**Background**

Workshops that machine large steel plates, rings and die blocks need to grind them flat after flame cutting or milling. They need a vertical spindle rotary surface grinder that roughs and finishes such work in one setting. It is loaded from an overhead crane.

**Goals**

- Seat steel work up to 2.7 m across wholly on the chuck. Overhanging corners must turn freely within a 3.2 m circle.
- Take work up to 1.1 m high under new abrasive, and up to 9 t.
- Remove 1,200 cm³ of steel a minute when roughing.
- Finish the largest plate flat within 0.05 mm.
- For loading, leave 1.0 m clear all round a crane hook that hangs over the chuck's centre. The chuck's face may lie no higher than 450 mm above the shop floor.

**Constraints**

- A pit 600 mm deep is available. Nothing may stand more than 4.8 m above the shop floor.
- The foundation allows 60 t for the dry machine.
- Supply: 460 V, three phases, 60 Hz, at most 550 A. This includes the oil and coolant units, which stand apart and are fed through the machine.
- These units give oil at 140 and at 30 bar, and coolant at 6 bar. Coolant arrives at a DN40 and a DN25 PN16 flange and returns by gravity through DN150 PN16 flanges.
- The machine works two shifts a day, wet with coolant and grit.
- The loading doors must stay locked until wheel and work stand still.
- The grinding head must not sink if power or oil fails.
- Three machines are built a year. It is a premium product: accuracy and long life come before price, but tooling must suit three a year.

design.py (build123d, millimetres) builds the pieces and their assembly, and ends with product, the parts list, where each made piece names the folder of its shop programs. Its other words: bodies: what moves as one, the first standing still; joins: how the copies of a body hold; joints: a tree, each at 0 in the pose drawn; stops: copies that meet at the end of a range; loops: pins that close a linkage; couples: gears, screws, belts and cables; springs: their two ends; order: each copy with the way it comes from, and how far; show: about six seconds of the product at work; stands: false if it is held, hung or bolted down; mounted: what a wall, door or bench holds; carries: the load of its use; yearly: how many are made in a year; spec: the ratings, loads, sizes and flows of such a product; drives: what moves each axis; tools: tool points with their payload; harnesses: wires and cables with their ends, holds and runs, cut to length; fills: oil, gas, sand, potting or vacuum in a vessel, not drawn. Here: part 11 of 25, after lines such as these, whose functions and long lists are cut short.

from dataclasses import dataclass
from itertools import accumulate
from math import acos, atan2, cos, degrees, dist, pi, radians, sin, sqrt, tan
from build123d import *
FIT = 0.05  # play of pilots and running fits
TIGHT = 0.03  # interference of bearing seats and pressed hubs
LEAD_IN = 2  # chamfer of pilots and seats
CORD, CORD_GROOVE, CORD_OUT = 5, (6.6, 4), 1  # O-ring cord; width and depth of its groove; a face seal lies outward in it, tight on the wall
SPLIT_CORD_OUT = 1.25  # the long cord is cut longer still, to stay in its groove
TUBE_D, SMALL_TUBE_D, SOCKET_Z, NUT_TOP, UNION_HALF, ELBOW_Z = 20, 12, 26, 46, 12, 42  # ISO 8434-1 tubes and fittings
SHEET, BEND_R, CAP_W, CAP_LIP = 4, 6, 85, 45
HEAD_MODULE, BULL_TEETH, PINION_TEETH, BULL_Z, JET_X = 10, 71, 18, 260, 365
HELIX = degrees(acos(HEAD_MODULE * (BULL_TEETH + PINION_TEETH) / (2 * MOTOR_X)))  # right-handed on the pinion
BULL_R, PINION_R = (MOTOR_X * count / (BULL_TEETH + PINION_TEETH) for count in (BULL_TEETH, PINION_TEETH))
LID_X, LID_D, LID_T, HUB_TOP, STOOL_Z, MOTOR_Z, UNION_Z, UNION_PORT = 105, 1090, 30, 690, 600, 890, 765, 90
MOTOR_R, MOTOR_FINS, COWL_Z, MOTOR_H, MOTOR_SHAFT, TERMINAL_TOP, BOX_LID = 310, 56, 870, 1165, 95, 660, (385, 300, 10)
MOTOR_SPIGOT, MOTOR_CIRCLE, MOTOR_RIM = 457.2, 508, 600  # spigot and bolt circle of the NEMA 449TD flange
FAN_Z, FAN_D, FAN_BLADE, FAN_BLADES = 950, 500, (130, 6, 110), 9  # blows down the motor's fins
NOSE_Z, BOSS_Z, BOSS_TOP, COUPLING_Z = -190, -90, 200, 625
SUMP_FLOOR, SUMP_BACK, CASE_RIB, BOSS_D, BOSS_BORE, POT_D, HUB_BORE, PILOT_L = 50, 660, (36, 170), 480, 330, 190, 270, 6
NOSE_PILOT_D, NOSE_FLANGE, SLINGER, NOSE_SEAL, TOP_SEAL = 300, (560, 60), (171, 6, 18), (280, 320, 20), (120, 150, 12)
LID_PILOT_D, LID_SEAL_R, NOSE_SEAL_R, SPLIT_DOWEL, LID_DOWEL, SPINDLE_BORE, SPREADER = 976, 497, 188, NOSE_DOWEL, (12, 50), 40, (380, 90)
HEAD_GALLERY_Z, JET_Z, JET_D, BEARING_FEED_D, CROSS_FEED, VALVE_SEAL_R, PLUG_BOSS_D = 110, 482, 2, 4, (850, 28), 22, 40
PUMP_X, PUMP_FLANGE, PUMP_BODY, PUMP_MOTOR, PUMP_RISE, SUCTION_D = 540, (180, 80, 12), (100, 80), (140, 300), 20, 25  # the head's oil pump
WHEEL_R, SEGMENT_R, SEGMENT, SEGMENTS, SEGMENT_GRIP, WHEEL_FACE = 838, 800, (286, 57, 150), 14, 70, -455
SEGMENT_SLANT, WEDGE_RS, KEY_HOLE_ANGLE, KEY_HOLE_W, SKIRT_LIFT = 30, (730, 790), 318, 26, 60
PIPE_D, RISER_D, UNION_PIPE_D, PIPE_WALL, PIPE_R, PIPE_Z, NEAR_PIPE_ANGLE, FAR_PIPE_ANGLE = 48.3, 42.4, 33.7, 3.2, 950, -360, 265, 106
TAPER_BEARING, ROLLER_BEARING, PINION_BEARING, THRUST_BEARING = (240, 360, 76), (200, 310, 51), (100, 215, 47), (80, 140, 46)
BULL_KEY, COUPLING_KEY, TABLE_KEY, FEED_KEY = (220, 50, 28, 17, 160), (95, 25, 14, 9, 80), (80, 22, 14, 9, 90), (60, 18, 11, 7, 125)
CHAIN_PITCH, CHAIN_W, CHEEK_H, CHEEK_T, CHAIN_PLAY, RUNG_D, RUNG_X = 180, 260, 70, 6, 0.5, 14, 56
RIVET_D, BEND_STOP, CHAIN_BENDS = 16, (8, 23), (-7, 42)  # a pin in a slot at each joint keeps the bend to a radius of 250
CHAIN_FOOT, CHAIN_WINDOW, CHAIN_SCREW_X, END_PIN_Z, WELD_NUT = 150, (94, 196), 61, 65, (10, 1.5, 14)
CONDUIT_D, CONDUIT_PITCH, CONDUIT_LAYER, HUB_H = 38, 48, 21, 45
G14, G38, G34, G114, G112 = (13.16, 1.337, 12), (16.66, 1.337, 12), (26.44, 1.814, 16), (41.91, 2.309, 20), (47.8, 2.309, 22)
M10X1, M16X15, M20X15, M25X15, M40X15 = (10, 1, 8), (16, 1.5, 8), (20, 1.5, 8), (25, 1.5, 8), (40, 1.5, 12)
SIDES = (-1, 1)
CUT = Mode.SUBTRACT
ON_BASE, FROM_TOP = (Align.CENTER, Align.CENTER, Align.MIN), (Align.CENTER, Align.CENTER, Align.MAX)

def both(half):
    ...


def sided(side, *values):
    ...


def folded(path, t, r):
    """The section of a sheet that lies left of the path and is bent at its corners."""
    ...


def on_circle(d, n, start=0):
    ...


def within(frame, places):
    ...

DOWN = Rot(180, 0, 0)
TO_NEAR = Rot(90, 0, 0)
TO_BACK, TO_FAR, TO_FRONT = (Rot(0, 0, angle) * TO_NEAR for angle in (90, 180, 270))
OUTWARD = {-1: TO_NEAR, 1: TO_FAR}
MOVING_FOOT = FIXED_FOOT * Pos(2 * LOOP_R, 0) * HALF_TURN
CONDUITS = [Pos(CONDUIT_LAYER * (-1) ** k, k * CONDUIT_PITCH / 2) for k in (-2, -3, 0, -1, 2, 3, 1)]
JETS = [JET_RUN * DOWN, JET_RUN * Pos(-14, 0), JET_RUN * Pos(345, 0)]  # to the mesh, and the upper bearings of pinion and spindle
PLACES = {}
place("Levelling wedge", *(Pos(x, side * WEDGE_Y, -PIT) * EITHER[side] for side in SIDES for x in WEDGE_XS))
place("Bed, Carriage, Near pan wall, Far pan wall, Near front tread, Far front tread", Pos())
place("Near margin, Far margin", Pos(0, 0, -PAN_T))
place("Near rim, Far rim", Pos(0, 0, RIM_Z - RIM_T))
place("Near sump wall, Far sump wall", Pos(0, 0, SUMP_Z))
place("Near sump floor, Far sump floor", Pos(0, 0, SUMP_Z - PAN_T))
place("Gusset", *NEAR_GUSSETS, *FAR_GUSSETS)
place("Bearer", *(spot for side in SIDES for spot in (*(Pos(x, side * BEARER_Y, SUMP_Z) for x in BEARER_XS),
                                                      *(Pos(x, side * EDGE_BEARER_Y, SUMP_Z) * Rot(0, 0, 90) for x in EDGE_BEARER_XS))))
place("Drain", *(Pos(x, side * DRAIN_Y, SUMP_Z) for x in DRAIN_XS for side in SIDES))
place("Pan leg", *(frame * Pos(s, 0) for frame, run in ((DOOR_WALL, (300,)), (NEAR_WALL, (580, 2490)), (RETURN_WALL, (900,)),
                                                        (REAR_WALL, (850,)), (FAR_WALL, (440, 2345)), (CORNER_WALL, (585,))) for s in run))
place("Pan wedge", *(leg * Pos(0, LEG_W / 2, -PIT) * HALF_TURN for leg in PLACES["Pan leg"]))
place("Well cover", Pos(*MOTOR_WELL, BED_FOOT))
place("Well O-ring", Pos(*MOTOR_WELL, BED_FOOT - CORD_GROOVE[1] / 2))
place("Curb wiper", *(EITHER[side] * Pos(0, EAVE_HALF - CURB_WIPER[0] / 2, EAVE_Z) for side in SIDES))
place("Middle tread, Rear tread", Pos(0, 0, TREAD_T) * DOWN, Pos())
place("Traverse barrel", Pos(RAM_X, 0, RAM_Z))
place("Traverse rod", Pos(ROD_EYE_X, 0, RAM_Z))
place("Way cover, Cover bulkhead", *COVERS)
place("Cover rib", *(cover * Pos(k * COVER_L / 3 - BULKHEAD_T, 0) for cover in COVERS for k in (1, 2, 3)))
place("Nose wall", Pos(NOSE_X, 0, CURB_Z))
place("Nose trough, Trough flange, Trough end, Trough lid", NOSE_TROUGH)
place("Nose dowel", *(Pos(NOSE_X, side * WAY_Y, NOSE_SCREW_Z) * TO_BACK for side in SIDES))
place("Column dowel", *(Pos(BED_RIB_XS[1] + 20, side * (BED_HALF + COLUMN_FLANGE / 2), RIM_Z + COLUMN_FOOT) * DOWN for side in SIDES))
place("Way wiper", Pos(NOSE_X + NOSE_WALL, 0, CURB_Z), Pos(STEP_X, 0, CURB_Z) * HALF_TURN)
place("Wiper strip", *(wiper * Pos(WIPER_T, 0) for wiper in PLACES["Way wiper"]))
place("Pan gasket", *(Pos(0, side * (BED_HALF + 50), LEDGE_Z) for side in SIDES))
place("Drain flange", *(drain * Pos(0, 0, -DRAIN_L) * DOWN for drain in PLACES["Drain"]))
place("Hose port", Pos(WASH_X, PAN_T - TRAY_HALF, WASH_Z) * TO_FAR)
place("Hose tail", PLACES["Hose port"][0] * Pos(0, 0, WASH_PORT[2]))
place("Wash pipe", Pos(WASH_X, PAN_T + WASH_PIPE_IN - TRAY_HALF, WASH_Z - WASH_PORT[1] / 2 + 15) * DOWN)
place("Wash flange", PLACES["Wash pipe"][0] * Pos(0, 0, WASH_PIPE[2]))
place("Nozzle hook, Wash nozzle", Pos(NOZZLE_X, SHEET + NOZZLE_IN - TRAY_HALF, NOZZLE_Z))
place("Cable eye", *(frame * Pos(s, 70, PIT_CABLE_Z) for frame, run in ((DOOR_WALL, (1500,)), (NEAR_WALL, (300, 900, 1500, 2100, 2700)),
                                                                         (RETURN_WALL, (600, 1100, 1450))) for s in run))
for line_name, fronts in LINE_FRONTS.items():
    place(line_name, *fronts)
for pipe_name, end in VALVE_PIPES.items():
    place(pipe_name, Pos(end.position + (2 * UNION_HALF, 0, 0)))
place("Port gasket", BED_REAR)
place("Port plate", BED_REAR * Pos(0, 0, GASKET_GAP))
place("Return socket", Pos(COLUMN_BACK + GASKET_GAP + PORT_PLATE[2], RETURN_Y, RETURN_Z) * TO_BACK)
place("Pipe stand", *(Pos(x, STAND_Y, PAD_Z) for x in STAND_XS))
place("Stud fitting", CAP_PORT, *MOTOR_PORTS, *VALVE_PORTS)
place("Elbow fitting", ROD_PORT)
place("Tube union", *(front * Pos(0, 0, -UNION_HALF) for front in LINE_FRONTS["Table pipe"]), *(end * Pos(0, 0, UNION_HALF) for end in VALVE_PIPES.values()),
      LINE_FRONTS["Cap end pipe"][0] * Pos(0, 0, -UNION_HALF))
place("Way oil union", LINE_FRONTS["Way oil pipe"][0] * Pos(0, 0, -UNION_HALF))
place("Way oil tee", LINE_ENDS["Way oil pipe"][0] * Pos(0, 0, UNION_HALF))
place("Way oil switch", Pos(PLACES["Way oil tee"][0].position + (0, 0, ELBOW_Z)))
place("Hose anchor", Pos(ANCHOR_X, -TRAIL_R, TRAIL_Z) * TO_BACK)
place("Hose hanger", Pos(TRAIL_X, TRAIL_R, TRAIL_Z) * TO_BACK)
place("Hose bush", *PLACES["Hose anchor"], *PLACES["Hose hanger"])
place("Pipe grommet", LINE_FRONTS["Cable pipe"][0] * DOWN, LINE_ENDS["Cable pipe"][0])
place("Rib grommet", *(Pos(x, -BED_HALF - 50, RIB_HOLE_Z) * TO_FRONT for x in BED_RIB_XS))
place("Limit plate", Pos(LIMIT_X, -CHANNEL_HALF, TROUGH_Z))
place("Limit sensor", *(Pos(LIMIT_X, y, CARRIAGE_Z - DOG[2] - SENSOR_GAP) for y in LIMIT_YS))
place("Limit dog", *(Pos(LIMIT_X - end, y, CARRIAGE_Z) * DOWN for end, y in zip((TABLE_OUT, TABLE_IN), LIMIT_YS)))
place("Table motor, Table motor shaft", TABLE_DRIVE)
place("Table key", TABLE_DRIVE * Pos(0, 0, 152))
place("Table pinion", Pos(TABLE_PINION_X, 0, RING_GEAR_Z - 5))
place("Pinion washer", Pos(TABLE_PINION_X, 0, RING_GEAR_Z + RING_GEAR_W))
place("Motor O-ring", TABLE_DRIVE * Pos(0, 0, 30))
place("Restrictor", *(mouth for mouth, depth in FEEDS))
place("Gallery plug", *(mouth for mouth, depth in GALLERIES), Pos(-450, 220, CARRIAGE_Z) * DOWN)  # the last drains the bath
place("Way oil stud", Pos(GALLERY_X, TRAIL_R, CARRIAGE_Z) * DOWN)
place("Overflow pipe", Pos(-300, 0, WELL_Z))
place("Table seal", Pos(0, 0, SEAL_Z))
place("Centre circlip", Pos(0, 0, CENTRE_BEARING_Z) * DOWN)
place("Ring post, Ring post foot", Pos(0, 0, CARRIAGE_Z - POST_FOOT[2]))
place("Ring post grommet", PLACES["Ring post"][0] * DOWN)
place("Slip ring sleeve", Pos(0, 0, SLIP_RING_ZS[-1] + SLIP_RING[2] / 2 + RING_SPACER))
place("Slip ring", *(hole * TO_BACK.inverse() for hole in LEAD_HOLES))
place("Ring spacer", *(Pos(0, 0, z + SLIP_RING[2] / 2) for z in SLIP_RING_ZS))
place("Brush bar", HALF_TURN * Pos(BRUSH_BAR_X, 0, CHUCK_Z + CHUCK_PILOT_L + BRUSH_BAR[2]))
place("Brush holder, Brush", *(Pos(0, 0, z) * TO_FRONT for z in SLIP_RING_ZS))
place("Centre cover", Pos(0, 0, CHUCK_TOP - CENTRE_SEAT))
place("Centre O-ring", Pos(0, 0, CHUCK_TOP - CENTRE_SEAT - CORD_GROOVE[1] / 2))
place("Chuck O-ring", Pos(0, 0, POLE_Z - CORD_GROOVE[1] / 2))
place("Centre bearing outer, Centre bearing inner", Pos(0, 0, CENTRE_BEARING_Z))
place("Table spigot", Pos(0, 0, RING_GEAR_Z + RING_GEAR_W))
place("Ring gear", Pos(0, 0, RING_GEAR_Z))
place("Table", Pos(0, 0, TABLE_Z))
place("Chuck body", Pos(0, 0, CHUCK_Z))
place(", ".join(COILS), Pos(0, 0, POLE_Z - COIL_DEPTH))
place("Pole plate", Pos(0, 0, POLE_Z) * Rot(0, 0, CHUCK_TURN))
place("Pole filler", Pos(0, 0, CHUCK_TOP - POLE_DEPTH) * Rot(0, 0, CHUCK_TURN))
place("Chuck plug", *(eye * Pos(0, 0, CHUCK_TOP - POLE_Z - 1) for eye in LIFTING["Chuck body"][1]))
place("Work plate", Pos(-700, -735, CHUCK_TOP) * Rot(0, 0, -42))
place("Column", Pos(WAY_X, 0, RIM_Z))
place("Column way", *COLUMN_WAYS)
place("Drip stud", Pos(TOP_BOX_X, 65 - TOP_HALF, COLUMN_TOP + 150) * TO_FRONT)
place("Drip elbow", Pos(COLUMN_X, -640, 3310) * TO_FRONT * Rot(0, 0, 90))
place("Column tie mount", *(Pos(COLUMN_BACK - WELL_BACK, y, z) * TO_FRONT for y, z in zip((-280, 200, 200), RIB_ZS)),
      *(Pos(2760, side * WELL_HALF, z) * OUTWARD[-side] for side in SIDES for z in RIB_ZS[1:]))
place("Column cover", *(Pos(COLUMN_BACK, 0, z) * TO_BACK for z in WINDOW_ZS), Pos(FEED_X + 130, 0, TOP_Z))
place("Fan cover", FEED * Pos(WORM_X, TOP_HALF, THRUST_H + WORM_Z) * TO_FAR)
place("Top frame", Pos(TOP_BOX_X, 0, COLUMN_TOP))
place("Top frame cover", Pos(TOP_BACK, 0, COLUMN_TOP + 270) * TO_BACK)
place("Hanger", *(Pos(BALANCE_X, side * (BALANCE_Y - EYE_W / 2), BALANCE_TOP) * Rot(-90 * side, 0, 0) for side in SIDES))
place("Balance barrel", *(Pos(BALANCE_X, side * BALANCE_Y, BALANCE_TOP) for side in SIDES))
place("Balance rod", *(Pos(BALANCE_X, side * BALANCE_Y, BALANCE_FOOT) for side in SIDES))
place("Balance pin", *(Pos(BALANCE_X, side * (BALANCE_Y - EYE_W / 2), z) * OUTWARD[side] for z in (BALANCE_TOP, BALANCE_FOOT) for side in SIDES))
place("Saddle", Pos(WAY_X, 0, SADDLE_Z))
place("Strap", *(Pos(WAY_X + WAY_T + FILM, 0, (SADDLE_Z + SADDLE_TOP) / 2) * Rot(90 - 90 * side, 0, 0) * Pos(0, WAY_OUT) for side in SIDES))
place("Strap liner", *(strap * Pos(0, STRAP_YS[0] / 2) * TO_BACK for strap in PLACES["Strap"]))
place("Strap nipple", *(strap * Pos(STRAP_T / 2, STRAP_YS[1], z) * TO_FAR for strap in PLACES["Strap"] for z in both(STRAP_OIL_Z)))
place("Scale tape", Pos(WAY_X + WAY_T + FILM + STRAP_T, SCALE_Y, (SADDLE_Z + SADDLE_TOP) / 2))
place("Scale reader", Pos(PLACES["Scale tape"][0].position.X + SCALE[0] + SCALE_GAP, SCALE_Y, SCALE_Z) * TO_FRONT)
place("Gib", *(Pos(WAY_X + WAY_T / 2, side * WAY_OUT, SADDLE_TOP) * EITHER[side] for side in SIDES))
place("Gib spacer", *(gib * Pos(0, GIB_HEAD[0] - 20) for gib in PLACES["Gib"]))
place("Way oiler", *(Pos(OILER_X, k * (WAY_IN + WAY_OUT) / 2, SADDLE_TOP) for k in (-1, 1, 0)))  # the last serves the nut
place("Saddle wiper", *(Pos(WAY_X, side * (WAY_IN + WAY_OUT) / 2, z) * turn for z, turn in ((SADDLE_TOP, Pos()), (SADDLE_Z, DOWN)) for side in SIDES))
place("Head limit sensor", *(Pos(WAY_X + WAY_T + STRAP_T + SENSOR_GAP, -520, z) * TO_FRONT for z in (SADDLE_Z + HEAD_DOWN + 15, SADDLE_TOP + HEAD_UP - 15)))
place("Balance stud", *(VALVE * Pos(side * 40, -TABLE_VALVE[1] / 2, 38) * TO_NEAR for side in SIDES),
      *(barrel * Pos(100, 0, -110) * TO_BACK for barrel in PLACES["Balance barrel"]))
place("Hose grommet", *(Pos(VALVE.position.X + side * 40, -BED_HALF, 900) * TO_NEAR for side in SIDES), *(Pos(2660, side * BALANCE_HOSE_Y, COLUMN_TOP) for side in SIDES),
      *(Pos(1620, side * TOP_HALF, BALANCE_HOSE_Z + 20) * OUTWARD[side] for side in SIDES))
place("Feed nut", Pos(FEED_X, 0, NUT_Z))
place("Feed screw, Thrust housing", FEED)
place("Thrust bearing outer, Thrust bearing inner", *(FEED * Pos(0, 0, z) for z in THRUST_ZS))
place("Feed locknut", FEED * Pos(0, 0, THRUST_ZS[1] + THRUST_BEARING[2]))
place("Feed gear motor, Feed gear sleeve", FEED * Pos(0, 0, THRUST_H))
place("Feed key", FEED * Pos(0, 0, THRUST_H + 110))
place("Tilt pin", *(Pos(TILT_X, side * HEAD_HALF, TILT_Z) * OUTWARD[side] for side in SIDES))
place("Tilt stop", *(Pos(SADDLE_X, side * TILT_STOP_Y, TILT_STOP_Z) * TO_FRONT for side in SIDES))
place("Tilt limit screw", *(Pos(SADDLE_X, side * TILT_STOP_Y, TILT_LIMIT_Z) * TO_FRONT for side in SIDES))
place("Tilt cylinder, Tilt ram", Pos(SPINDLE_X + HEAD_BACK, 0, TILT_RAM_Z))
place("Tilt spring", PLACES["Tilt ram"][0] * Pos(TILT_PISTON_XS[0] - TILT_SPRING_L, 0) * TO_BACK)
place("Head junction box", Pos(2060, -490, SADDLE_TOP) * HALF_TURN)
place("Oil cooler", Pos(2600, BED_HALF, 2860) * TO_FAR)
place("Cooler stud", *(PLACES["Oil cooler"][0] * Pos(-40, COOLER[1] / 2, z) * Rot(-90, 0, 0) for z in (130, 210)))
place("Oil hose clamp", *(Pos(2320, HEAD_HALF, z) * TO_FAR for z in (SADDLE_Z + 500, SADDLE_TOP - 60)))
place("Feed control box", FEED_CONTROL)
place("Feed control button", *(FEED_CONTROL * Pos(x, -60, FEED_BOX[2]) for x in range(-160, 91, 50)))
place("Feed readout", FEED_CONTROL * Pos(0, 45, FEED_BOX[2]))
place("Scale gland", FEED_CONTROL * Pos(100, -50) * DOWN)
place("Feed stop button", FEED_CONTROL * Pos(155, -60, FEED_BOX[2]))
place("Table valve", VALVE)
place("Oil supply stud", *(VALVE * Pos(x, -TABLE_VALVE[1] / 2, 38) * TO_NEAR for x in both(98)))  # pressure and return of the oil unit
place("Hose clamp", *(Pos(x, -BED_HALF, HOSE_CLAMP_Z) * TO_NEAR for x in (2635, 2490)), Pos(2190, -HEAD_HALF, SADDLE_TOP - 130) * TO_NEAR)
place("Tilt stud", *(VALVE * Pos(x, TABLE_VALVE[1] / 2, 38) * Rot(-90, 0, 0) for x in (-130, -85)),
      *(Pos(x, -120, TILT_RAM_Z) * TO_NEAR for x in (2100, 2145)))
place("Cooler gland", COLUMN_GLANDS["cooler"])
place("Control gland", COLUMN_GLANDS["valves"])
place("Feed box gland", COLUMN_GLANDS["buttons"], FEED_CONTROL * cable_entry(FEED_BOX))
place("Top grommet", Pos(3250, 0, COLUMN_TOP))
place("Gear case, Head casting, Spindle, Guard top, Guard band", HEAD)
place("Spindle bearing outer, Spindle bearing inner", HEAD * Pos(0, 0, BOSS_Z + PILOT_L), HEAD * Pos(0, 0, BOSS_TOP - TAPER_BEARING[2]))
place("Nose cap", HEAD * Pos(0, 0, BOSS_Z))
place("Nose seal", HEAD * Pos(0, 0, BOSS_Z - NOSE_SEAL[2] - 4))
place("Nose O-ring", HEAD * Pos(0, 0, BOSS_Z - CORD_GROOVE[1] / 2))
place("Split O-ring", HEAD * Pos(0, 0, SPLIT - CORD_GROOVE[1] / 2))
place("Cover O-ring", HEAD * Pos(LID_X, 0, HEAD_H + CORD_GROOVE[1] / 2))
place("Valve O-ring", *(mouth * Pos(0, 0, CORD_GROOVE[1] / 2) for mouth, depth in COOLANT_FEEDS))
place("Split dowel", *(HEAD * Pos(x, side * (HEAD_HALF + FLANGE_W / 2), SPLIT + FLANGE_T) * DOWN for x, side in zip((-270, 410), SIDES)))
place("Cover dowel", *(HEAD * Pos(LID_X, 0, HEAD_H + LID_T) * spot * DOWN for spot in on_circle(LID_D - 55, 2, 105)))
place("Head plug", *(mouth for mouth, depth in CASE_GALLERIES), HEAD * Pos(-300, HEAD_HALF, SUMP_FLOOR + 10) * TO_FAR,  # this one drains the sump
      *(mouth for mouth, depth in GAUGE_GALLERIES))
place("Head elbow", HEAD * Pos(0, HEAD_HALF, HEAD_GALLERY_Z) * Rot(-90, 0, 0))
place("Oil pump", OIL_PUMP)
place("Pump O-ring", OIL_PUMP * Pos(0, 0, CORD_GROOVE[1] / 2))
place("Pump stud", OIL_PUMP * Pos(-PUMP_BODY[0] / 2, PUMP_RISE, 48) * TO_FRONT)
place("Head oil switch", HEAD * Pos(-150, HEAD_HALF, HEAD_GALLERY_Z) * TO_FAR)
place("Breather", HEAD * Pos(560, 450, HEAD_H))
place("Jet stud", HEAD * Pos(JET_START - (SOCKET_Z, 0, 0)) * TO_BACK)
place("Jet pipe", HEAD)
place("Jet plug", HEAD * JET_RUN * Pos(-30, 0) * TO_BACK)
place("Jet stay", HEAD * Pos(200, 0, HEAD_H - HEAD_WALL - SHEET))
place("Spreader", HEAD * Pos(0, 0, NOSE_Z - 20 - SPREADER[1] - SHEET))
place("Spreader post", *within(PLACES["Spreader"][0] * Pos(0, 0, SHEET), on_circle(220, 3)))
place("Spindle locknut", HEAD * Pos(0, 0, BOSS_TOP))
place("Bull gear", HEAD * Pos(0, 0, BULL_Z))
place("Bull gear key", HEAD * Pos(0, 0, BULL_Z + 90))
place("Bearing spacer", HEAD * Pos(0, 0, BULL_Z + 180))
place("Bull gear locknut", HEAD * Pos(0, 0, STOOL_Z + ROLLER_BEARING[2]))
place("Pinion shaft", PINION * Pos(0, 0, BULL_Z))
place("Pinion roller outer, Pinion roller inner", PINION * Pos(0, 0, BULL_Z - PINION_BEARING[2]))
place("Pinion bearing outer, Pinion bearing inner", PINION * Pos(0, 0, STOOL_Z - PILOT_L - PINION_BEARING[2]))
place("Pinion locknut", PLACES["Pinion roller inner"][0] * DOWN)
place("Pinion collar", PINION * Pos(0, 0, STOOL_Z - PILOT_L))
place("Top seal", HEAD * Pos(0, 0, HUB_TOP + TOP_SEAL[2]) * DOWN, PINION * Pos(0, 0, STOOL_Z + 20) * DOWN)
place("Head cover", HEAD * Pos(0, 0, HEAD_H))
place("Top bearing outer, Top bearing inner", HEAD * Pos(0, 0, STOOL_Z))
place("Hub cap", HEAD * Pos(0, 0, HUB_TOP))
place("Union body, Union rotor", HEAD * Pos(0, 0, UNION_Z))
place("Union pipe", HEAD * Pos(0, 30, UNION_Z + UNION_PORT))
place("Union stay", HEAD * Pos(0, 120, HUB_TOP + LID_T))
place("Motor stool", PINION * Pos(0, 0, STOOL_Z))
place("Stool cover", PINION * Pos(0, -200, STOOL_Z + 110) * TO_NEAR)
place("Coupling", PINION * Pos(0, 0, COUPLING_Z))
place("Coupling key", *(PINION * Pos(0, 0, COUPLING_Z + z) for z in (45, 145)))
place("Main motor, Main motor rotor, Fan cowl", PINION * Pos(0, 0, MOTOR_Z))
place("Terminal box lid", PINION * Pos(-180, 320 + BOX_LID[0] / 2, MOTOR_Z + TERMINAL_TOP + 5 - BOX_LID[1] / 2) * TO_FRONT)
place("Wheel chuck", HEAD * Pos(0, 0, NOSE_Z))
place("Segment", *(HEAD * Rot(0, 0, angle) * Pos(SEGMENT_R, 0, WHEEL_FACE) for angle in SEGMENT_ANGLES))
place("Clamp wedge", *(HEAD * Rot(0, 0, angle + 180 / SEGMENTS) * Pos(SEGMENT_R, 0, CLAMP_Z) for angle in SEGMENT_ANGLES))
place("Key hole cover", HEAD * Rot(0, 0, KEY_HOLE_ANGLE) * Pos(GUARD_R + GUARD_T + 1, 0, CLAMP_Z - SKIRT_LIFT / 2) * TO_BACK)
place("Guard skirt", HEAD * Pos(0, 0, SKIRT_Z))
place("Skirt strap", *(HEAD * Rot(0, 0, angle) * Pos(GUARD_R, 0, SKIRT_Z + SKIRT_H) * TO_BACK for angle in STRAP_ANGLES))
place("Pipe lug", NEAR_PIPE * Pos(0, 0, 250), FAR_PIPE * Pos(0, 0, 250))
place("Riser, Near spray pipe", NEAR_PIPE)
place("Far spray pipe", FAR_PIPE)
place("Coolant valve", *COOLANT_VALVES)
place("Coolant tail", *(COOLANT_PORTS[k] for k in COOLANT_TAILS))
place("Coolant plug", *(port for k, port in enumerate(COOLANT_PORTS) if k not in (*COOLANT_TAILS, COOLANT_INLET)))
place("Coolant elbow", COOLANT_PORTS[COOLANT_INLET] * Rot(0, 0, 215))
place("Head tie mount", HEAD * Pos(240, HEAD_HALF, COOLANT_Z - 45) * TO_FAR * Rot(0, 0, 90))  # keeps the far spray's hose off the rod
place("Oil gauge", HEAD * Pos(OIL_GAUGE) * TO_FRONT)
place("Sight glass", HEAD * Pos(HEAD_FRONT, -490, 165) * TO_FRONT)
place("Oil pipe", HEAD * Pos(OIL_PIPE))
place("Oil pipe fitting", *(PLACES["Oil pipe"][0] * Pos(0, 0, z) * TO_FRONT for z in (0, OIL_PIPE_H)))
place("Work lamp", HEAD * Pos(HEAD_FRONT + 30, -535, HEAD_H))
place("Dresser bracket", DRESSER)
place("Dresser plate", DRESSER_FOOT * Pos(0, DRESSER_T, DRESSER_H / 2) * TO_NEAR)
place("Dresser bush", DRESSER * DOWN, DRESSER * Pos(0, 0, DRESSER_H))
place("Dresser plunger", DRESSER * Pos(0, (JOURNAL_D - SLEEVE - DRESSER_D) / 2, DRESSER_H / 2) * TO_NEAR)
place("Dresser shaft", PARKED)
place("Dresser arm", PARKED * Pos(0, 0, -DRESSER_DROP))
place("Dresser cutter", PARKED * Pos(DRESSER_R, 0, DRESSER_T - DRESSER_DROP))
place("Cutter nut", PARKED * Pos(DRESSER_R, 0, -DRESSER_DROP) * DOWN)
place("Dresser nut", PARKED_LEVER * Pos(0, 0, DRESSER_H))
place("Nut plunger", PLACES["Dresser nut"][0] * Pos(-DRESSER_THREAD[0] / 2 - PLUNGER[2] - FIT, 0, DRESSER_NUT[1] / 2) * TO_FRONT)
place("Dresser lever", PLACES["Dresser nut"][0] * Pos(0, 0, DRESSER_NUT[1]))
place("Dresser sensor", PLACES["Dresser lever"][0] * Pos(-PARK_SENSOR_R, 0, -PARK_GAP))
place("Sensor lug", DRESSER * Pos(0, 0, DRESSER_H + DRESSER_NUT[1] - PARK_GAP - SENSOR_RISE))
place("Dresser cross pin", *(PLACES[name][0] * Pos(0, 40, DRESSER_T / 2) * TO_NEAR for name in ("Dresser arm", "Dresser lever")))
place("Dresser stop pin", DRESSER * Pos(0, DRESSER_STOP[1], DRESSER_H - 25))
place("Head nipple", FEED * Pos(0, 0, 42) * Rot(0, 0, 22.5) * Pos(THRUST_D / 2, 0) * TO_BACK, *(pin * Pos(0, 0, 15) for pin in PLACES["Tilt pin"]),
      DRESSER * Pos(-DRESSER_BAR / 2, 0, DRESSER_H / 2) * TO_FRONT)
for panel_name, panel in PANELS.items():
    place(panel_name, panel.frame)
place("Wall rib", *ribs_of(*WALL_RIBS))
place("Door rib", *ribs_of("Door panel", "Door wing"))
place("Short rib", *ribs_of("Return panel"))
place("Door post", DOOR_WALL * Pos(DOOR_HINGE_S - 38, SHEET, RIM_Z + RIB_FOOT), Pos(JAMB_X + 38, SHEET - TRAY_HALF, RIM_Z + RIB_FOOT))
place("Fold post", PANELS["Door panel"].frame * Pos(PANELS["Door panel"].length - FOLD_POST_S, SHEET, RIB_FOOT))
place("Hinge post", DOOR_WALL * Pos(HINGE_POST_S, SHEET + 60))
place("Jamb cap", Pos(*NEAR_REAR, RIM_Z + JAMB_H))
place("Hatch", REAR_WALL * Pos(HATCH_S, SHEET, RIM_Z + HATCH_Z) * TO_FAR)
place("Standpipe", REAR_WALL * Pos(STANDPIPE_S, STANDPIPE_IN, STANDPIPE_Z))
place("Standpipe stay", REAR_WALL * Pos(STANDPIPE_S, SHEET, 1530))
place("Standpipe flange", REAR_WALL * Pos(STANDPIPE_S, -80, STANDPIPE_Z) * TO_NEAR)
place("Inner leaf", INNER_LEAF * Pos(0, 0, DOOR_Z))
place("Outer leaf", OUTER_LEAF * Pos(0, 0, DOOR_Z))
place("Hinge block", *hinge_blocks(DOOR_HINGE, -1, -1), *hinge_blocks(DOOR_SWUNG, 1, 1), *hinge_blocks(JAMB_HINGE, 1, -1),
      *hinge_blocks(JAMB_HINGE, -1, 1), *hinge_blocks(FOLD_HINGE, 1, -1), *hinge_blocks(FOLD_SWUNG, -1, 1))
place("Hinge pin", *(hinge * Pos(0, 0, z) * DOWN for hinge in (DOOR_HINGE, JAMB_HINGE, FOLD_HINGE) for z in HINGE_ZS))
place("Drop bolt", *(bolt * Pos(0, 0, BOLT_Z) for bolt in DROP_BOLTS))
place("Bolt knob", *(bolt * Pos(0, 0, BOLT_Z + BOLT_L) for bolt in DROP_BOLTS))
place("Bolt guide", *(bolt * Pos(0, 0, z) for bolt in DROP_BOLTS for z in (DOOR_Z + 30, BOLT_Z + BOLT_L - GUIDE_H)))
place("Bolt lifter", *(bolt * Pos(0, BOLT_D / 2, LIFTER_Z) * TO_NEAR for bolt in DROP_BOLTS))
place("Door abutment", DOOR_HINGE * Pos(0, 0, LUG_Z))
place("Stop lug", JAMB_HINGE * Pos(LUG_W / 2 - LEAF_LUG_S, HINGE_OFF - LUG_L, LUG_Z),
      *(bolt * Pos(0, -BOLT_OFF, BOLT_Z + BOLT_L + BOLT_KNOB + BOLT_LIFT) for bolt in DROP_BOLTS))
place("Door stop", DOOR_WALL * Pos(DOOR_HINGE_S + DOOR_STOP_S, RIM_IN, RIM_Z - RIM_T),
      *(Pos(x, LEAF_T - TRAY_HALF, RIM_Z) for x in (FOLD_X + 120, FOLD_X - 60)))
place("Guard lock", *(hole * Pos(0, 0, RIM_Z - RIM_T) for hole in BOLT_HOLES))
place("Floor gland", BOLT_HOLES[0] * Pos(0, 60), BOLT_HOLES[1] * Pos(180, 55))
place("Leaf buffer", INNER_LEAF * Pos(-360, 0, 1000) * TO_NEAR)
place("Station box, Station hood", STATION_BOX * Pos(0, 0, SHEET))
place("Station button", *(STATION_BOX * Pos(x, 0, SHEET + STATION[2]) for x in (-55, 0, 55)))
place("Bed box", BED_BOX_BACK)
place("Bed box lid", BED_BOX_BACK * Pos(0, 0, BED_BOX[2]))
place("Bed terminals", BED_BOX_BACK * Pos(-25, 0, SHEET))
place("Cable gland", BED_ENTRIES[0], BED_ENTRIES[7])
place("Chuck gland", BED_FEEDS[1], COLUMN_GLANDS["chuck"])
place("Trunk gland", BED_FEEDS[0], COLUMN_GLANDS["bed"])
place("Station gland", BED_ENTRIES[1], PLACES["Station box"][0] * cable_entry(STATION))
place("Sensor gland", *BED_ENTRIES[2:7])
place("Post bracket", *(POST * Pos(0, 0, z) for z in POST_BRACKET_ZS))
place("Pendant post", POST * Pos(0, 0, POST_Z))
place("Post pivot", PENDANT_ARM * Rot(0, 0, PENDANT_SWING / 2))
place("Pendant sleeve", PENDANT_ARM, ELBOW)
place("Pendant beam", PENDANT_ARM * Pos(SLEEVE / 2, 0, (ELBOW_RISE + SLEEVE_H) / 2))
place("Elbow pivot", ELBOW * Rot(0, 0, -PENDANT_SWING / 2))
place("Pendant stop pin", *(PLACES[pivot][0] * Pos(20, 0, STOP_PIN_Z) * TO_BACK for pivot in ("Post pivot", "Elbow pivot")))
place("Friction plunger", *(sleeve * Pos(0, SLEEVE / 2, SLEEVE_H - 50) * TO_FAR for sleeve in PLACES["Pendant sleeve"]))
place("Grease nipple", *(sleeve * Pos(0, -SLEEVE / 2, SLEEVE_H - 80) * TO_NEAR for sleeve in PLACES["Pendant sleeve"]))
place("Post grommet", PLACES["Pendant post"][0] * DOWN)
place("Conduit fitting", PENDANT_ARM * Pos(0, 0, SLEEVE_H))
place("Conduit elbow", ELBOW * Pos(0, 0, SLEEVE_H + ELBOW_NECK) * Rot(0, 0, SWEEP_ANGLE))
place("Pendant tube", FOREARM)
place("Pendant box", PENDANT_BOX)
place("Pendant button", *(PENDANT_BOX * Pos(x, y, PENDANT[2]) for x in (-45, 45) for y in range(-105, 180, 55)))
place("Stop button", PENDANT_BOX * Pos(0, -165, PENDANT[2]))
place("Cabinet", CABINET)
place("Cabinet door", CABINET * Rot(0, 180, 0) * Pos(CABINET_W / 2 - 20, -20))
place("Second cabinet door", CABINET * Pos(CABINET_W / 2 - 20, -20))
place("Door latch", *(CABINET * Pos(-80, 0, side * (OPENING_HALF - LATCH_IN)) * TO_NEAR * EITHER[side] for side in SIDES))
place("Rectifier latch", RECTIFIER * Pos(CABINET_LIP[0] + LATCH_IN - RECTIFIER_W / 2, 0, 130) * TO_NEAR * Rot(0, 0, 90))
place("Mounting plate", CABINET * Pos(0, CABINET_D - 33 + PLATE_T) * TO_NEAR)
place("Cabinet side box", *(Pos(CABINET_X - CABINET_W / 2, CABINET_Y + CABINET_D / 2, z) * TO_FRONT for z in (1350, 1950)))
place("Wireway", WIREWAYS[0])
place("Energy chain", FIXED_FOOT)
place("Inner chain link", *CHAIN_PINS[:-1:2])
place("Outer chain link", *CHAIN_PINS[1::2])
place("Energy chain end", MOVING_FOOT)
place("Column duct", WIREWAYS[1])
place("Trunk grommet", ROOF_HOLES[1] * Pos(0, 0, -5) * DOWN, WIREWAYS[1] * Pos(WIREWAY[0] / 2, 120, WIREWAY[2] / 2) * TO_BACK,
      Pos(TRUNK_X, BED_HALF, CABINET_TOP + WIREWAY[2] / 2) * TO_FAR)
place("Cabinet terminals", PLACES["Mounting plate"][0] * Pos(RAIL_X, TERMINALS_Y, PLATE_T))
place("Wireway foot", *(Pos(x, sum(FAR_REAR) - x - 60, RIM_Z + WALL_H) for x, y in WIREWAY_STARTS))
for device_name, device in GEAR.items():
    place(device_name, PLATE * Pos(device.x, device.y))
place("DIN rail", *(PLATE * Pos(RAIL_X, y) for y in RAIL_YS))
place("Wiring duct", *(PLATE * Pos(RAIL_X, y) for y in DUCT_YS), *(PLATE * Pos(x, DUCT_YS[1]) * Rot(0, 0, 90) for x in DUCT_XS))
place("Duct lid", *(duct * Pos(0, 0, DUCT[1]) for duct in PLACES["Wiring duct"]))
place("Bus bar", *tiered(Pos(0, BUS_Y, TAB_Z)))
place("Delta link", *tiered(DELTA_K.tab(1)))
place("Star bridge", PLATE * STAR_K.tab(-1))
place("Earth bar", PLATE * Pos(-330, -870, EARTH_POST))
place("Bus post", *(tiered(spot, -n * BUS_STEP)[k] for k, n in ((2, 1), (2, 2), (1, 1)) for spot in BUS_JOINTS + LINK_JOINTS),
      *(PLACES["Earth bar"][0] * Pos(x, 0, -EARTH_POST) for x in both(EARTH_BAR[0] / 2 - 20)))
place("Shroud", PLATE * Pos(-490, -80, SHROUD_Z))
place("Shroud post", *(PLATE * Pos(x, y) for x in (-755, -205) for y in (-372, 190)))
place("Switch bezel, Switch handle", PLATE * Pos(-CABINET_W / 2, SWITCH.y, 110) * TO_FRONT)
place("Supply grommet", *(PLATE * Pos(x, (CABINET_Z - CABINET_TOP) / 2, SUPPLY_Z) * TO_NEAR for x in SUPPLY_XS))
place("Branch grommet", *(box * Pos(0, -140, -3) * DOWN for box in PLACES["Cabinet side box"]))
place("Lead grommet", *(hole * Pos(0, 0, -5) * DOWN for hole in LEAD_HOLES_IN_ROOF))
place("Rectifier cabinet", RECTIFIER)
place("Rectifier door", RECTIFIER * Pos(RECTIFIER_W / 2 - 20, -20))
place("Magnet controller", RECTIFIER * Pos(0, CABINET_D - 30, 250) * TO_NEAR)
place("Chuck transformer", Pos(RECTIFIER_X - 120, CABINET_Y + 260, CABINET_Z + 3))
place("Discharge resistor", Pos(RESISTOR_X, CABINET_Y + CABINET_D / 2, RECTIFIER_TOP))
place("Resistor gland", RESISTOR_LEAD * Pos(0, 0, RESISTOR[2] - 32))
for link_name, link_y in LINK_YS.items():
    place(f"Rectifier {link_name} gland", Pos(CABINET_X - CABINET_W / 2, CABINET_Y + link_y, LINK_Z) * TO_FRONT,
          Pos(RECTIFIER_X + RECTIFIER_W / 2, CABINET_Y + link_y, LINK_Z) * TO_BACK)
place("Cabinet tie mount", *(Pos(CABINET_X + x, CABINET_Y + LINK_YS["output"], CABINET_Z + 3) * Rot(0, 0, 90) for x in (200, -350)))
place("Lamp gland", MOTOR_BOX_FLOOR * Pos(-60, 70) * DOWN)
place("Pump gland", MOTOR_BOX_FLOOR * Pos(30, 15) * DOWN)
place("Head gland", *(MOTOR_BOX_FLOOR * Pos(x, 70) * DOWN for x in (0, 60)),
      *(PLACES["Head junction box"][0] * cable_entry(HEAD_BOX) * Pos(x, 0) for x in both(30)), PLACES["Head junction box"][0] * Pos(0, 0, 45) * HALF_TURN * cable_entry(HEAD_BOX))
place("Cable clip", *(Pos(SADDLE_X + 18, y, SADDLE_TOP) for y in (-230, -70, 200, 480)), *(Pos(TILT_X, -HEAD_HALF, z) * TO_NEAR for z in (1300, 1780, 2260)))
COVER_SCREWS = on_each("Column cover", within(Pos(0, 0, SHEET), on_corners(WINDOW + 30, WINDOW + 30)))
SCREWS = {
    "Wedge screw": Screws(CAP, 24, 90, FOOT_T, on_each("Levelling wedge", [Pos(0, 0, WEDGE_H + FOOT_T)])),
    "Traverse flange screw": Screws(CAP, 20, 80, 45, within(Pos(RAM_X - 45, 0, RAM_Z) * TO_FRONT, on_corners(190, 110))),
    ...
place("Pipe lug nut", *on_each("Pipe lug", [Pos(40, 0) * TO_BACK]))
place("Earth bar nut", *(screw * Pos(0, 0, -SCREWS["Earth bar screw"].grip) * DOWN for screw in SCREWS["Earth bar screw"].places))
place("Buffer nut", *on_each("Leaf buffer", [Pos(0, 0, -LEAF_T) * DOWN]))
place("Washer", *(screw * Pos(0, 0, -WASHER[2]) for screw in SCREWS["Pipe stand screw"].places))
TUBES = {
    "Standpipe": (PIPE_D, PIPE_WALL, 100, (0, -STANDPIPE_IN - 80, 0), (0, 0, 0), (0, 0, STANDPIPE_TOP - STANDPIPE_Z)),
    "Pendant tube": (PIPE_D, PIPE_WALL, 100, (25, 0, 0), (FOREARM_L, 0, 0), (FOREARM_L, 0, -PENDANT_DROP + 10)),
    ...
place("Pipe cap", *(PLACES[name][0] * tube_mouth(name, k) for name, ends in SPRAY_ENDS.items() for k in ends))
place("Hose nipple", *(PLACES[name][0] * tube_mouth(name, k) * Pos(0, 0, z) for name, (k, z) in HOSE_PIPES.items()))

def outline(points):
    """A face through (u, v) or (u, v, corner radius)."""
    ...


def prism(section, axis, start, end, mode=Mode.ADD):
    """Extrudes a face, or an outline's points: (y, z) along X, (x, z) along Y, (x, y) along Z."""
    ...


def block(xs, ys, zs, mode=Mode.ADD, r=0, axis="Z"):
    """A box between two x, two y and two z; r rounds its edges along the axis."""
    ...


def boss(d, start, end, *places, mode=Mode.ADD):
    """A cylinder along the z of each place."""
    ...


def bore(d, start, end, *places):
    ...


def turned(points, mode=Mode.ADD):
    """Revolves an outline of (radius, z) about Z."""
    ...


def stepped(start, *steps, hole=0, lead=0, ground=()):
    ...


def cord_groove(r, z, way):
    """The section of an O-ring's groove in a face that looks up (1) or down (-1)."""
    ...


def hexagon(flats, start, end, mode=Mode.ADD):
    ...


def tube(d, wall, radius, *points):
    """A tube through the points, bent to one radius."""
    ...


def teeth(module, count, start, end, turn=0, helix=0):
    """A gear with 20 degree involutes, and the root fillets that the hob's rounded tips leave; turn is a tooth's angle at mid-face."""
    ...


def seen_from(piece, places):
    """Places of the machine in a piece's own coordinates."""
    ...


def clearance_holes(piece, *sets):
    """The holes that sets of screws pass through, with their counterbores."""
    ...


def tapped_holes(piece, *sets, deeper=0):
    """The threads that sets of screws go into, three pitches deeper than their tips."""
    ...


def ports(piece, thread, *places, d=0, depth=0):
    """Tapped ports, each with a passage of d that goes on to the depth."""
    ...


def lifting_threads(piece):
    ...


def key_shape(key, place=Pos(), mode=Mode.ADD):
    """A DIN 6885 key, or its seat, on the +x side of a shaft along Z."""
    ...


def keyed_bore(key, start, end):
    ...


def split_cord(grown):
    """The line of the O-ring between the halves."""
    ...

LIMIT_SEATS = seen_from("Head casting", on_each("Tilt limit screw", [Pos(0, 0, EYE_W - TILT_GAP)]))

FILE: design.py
def make_spreader():
    """Throws the coolant from the spindle out to the segments"""
    with BuildPart() as spreader:
        boss(SPREADER[0], 0, SHEET)
        clearance_holes("Spreader", "Spreader screw")
    return spreader.part


BULL_ZS, PINION_ZS, BULL_TIP = (20, 160), (15, 165), BULL_R + HEAD_MODULE


def bull_gear_section(rim):
    lower = [(BULL_KEY[0] / 2, LEAD_IN), (BULL_KEY[0] / 2 + LEAD_IN, 0), (170, 0), (170, 60, 15), (310, 60, 15), (310, BULL_ZS[0]), (rim, BULL_ZS[0])]
    return lower + [(r, sum(BULL_ZS) - z, *radius) for r, z, *radius in lower[::-1]]


def make_bull_gear():
    with BuildPart() as gear:
        teeth(HEAD_MODULE, BULL_TEETH, *BULL_ZS, helix=-HELIX)
        bore(2 * (BULL_R - 3 * HEAD_MODULE), *BULL_ZS)
        turned(bull_gear_section(BULL_R - 2 * HEAD_MODULE))
        keyed_bore(BULL_KEY, 0, sum(BULL_ZS))
        lifting_threads("Bull gear")
    return gear.part


PINION_NUT, PINION_NUT_PITCH = (100, 130, 18), 2  # DIN 981 KM20
PINION_END, PINION_STEPS = -PINION_BEARING[2] - PINION_NUT[2] - 4, [
    (PINION_NUT[0], -PINION_BEARING[2] - 1), (PINION_NUT[0] - 3, 4 - PINION_BEARING[2]), (PINION_BEARING[0] + TIGHT, 0),
    (120, STOOL_Z - PILOT_L - PINION_BEARING[2] - BULL_Z), (PINION_BEARING[0] + TIGHT, COUPLING_Z - BULL_Z - 1), (MOTOR_SHAFT + TIGHT, COUPLING_Z - BULL_Z + 90)]
PINION_JOURNALS, PINION_FILLET = (2, 4, 5), 8


def make_pinion_shaft():
    neck, (foot, top), run_out = PINION_STEPS[3][0] / 2, PINION_ZS, PINION_FILLET + 2
    with BuildPart() as shaft:
        stepped(PINION_END, *PINION_STEPS, lead=0.5, ground=PINION_JOURNALS)
        turned([(0, foot - run_out), (neck, foot - run_out), (neck, foot, PINION_FILLET), (neck + run_out, foot), (neck + run_out, top), (neck, top, PINION_FILLET),
                (neck, top + run_out), (0, top + run_out)])
        teeth(HEAD_MODULE, PINION_TEETH, *PINION_ZS, 180 / PINION_TEETH, HELIX)
        key_shape(COUPLING_KEY, seen_from("Pinion shaft", PLACES["Coupling key"])[0], CUT)
    return shaft.part


def make_pinion_collar():
    """Shrunk on: it holds the upper bearing, and the seal runs on it"""
    with BuildPart() as collar:
        stepped(0, (TOP_SEAL[0], COUPLING_Z - STOOL_Z + PILOT_L), hole=PINION_BEARING[0], lead=1.5)
    return collar.part


def make_jet_pipe():
    with BuildPart() as pipe:
        tube(*TUBES["Jet pipe"])
        bore(JET_D, 0, SMALL_TUBE_D, *(jet * Rot(0, 0, 45) for jet in JETS))
    return pipe.part


def make_jet_stay():
    with BuildPart() as stay:
        block(both(20), (-540, -40), (0, SHEET), r=6)
        clearance_holes("Jet stay", "Jet stay screw")
    return stay.part


def make_breather():
    with BuildPart() as breather:
        stepped(-G34[2], (G34[0], 0), (30, 16), (58, 48), lead=LEAD_IN)
        hexagon(32, 0, 10)
    return breather.part


PUMP_SOCKET = Pos(0, PUMP_RISE + PUMP_MOTOR[0] / 2 + 35, 170) * Rot(-90, 0, 0)


def make_oil_pump():
    """A gear pump on its motor; it draws through its flange straight from the sump, and presses through cooler and filter to the galleries"""
    (width, height, t), (body, body_l), (motor, length) = PUMP_FLANGE, PUMP_BODY, PUMP_MOTOR
    with BuildPart() as pump:
        block(both(width / 2), both(height / 2), (0, t), r=12)
        block(both(body / 2), (-height / 2, PUMP_RISE + body / 2), (t, body_l), r=12)
        boss(motor, body_l, length, Pos(0, PUMP_RISE))
        block(both(45), (PUMP_RISE, PUMP_SOCKET.position.Y), (PUMP_SOCKET.position.Z - 45, PUMP_SOCKET.position.Z + 45), r=8, axis="Y")
        bore(SUCTION_D, 0, 30)
        turned(cord_groove(VALVE_SEAL_R, 0, -1), CUT)
        ports("Oil pump", G34, *PLACES["Pump stud"])
        clearance_holes("Oil pump", "Pump screw")
    return pump.part


def make_split_o_ring():
    path = outline(split_cord(SPLIT_CORD_OUT)).wire()
    with BuildPart() as o_ring:
        with BuildSketch(Plane(path @ 0, z_dir=path % 0)):
            Circle(CORD / 2)
        sweep(path=path)
    return o_ring.part


def make_coupling():
    with BuildPart() as coupling:
        stepped(0, (140, 25), (175, 75), (210, 115), (175, 165), (140, 190))
        keyed_bore(COUPLING_KEY, 0, 190)
    return coupling.part


def stool_section():
    """Its pilot holds the outer ring of the pinion's upper bearing; the seal sits in its floor."""
    (shaft, seat, depth), top, pilot = TOP_SEAL, MOTOR_Z - STOOL_Z, PINION_BEARING[1] / 2 - FIT
    return [(shaft / 2 + 3, 0), (POT_D / 2, 0), (POT_D / 2, -PILOT_L), (pilot - 1, -PILOT_L), (pilot, 1 - PILOT_L), (pilot, 0), (188, 0), (188, top - 30, 15),
            (MOTOR_RIM / 2, top - 30), (MOTOR_RIM / 2, top), (MOTOR_SPIGOT / 2 + 1, top), (MOTOR_SPIGOT / 2, top - 1), (MOTOR_SPIGOT / 2, top - PILOT_L - 1),
            (165, top - PILOT_L - 1), (165, 20, 8), (seat / 2, 20), (seat / 2, 20 - depth), (shaft / 2 + 3, 20 - depth)]


def stool_window():
    window = seen_from("Motor stool", PLACES["Stool cover"])
    boss(160, -35, 0, *window)
    bore(110, -70, 0, *window)


def make_motor_stool():
    with BuildPart() as stool:
        turned(stool_section())
        stool_window()
        clearance_holes("Motor stool", "Stool screw", "Motor screw")
        tapped_holes("Motor stool", "Stool cover screw")
    return stool.part


def make_stool_cover():
    with BuildPart() as cover:
        boss(160, 0, SHEET)
        clearance_holes("Stool cover", "Stool cover screw")
    return cover.part


def chain_nuts(piece):
    screws = SCREWS["Energy chain screw"]
    return seen_from(piece, [screw * Pos(0, 0, -screws.grip) for screw in (screws.places[2:] if piece == "Wireway" else screws.places[:2])])


def conduit_hubs(piece, frame):
    places = seen_from(piece, within(frame, CONDUITS))
    boss(CONDUIT_D + 9, 0, HUB_H, *places)
    bore(CONDUIT_D, -8, HUB_H, *places)
    hubs(WELD_NUT, *chain_nuts(piece))


OUTER_CHEEK = (CHAIN_W / 2 - CHEEK_T, CHAIN_W / 2)
INNER_CHEEK = tuple(y - CHEEK_T - CHAIN_PLAY for y in OUTER_CHEEK)


def chain_rivets(*pins):
    """Pivots and stop pins on a pair of outer cheeks; each pin's z runs into its link."""
    head = INNER_CHEEK[0] - CHAIN_PLAY
    for side in SIDES:
        boss(RIVET_D, head, OUTER_CHEEK[0], *(pin * OUTWARD[side] for pin in pins))
        boss(RIVET_D + 10, head - 3, head, *(pin * OUTWARD[side] for pin in pins))
        boss(BEND_STOP[0], INNER_CHEEK[0], OUTER_CHEEK[0], *(pin * Pos(0, 0, -BEND_STOP[1]) * OUTWARD[side] for pin in pins))


def chain_eyes(*pins):
    """Their holes and slots in a pair of inner cheeks."""
    with BuildSketch(*(Plane(pin * TO_NEAR) for pin in pins)) as eyes:
        Circle((RIVET_D + CHAIN_PLAY) / 2)
        SlotArc(Edge.make_circle(BEND_STOP[1], Plane.XY, *(90 + bend for bend in CHAIN_BENDS)), BEND_STOP[0] + FIT)
    extrude(eyes.sketch, CHAIN_W / 2, both=True, mode=CUT)


def locked_eye(pin):
    """A round hole for the stop pin keeps the last link upright."""
    for d, z in ((RIVET_D, 0), BEND_STOP):
        bore(d + CHAIN_PLAY, *both(CHAIN_W / 2), pin * Pos(0, 0, z) * TO_NEAR)


def make_chain_link(cheek, pivots):
    """Two cheeks and two rungs, between which the conduits lie."""
    with BuildSketch() as plate:
        with Locations((0, CHAIN_PITCH / 2)):
            SlotCenterToCenter(CHAIN_PITCH, CHEEK_H, rotation=90)
            SlotCenterToCenter(2 * RUNG_X, RUNG_D + 12)
    with BuildPart() as link:
        for side in SIDES:
            prism(plate.sketch, "Y", *sided(side, *cheek))
            boss(RUNG_D, *both(cheek[0]), Pos(side * RUNG_X, 0, CHAIN_PITCH / 2) * TO_NEAR)
        pivots(Pos(), Pos(0, 0, CHAIN_PITCH) * DOWN)
    return link.part


def make_chain_foot(cheek, pivot):
    pin = Pos(0, 0, END_PIN_Z)
    with BuildPart() as foot:
        block(both(CHAIN_FOOT / 2), both(CHAIN_W / 2), (0, CHEEK_T), r=(CHAIN_FOOT - CHEEK_H) / 2)
        Box(*CHAIN_WINDOW, CHEEK_T, align=ON_BASE, mode=CUT)
        for side in SIDES:
            block(both(CHEEK_H / 2), sided(side, *cheek), (CHEEK_T, END_PIN_Z))
            boss(CHEEK_H, *cheek, pin * OUTWARD[side])
        pivot(pin * DOWN)
        clearance_holes("Energy chain", "Energy chain screw")
    return foot.part


MOTOR_GLANDS = ((M20X15, PLACES["Lamp gland"] + PLACES["Pump gland"]), (M16X15, PLACES["Head gland"][:2]))


def make_main_motor():
    with BuildSketch() as fins:
        Circle(MOTOR_R - 38)
        with PolarLocations(MOTOR_R - 25, MOTOR_FINS):
            Rectangle(50, 10)
    with BuildPart() as motor:
        stepped(-PILOT_L, (MOTOR_SPIGOT - FIT, 0), (MOTOR_RIM, 35), (2 * MOTOR_R - 90, COWL_Z + 60))
        prism(fins.sketch, "Z", 50, COWL_Z)
        # Terminal box, with the conduits' hubs
        block((-70, 50), (240, 340), (TERMINAL_TOP - 230, TERMINAL_TOP - 60), r=20, axis="Y")
        block((-180, 70), (325, 700), (TERMINAL_TOP - 290, TERMINAL_TOP), r=12, axis="X")
        block((-180, 64), (331, 694), (TERMINAL_TOP - 284, TERMINAL_TOP - 6), CUT, r=6, axis="X")
        boss(44, -30, -BOX_LID[2], *seen_from("Main motor", SCREWS["Terminal lid screw"].places))
        conduit_hubs("Main motor", MOVING_FOOT)
        block((-125, 35), (545, 694), (TERMINAL_TOP - 284, TERMINAL_TOP - 220))  # clamps for the six leads, and a strip for the small wires
        block((-150, 60), (440, 500), (TERMINAL_TOP - 100, TERMINAL_TOP - 6))
        for size, glands in MOTOR_GLANDS:
            hubs(size, *seen_from("Main motor", glands))
        block(both(80), (-MOTOR_R - 6, -250), (290, 510))  # rating plate
        block((-MOTOR_R - 25, -250), both(45), (520, 620), r=20, axis="X")  # lifting lug
        for start in (100, COWL_Z - 150):  # bosses for the end shields' bolts
            boss(56, start, start + 130, *on_circle(2 * MOTOR_R - 44, 4, 45))
        bore(400, 60, COWL_Z - 60)
        bore(110 + FIT, -6, COWL_Z + 60)
        tapped_holes("Main motor", "Motor screw", "Terminal lid screw")
    return motor.part


def make_terminal_box_lid():
    width, height, t = BOX_LID
    with BuildPart() as lid:
        block(both(width / 2), both(height / 2), (0, t), r=15)
        clearance_holes("Terminal box lid", "Terminal lid screw")
    return lid.part


def make_main_motor_rotor():
    with BuildPart() as rotor:
        stepped(-170, (MOTOR_SHAFT + TIGHT, -10), (110, 60 + FIT), (396, COWL_Z - 60 - FIT), (110, FAN_Z), (FAN_D, FAN_Z + 8), (160, FAN_Z + 70))
        with Locations((0, 0, FAN_Z)), PolarLocations(FAN_D / 2 - FAN_BLADE[0] / 2 - 5, FAN_BLADES):
            Box(*FAN_BLADE, align=ON_BASE)
        key_shape(COUPLING_KEY, seen_from("Main motor rotor", PLACES["Coupling key"])[1], CUT)
    return rotor.part


def make_fan_cowl():
    with BuildPart() as cowl:
        turned(folded([(MOTOR_R - 30, COWL_Z), (MOTOR_R + 5, COWL_Z), (MOTOR_R + 5, COWL_Z + 175), (265, MOTOR_H), (0, MOTOR_H)], 3, 12))
        # Rolled rim, the bead on its shoulder, and the heads of its screws
        turned([(245, MOTOR_H - 10), (276, MOTOR_H - 10, 6), (276, MOTOR_H + 4, 6), (245, MOTOR_H + 4)])
        turned([(MOTOR_R + 3, COWL_Z + 150), (MOTOR_R + 10, COWL_Z + 150, 4), (MOTOR_R + 10, COWL_Z + 165, 4), (MOTOR_R + 3, COWL_Z + 165)])
        boss(22, -2, 8, *(place * TO_BACK for place in within(Pos(0, 0, COWL_Z + 40), PolarLocations(MOTOR_R + 5, 4, 45))))
        with Locations((0, 0, MOTOR_H)):
            with PolarLocations(160, 24):
                Box(150, 12, 3, align=FROM_TOP, mode=CUT)
    return cowl.part


def make_union_body():
    with BuildPart() as body:
        stepped(20, (100, 140), (70, 175))
        bore(60 + FIT, 20, 70)
        bore(36, 70, UNION_PORT + 20)
        with BuildSketch(Plane(Pos(0, 40, UNION_PORT) * TO_FAR)):  # nut of the cutting ring
            RegularPolygon(25, 6, major_radius=False)
        extrude(amount=30)
        bore(UNION_PIPE_D, 30, 70, Pos(0, 0, UNION_PORT) * TO_FAR)
        bore(27, 0, 30, Pos(0, 0, UNION_PORT) * TO_FAR)
    return body.part


def make_union_rotor():
    with BuildPart() as rotor:
        stepped(-30, (50, 0), (60, 70 - FIT))
        hexagon(65, 0, 18)
        bore(36, -30, 70)
    return rotor.part


def make_union_stay():
    """Keeps the union from turning."""
    top = UNION_Z + UNION_PORT - UNION_PIPE_D / 2 - HUB_TOP - LID_T
    with BuildPart() as stay:
        prism([(0, 0), (380, 0, 20), (380, top), (340, top), (340, 40, 15), (0, 40)], "X", *both(10))
        clearance_holes("Union stay", "Union stay screw")
    return stay.part


def wheel_chuck_section():
    seat, pilot = WHEEL_FACE + SEGMENT[2] - NOSE_Z, NOSE_PILOT_D / 2
    rim = seat - SEGMENT_GRIP
    return [(pilot + LEAD_IN, 0), (pilot, -LEAD_IN), (pilot, -70), (660, -70, 20), (680, rim), (708, rim), (708, seat), (SEGMENT_R, seat), (SEGMENT_R, rim),
            (WHEEL_R, rim), (WHEEL_R, -20, 15), (300, 0)]


def make_wheel_chuck():
    """The segments stand in a channel, against its rim; as they wear they are packed down on spacers"""
    with BuildPart() as chuck:
        turned(wheel_chuck_section())
        lifting_threads("Wheel chuck")
        clearance_holes("Wheel chuck", "Wheel chuck screw", "Segment screw")
    return chuck.part


def segment_end():
    """The outer and inner corner of a segment's slanted end, from the wheel's centre."""
    length, thickness, height = SEGMENT
    return [Vector(sqrt(r ** 2 - y ** 2), y) for r, y in ((SEGMENT_R, length / 2), (SEGMENT_R - thickness, length / 2 - SEGMENT_SLANT))]


def make_segment():
    outer, inner = segment_end()
    with BuildPart() as segment:
        with BuildSketch(Pos(-SEGMENT_R, 0)):
            with BuildLine():
                for corner in (outer, inner):
                    ThreePointArc((corner.X, -corner.Y), (corner.length, 0), corner)
                for side in SIDES:
                    Line((outer.X, side * outer.Y), (inner.X, side * inner.Y))
            make_face()
        extrude(amount=SEGMENT[2], dir=(0, 0, 1))
    return segment.part


def wedge_plan():
    outer, inner = (corner.rotate(Axis.Z, -180 / SEGMENTS) for corner in segment_end())
    flank = [(r - SEGMENT_R, outer.Y + (r - outer.X) * (inner.Y - outer.Y) / (inner.X - outer.X)) for r in WEDGE_RS]
    return flank + [(x, -y) for x, y in flank[::-1]]
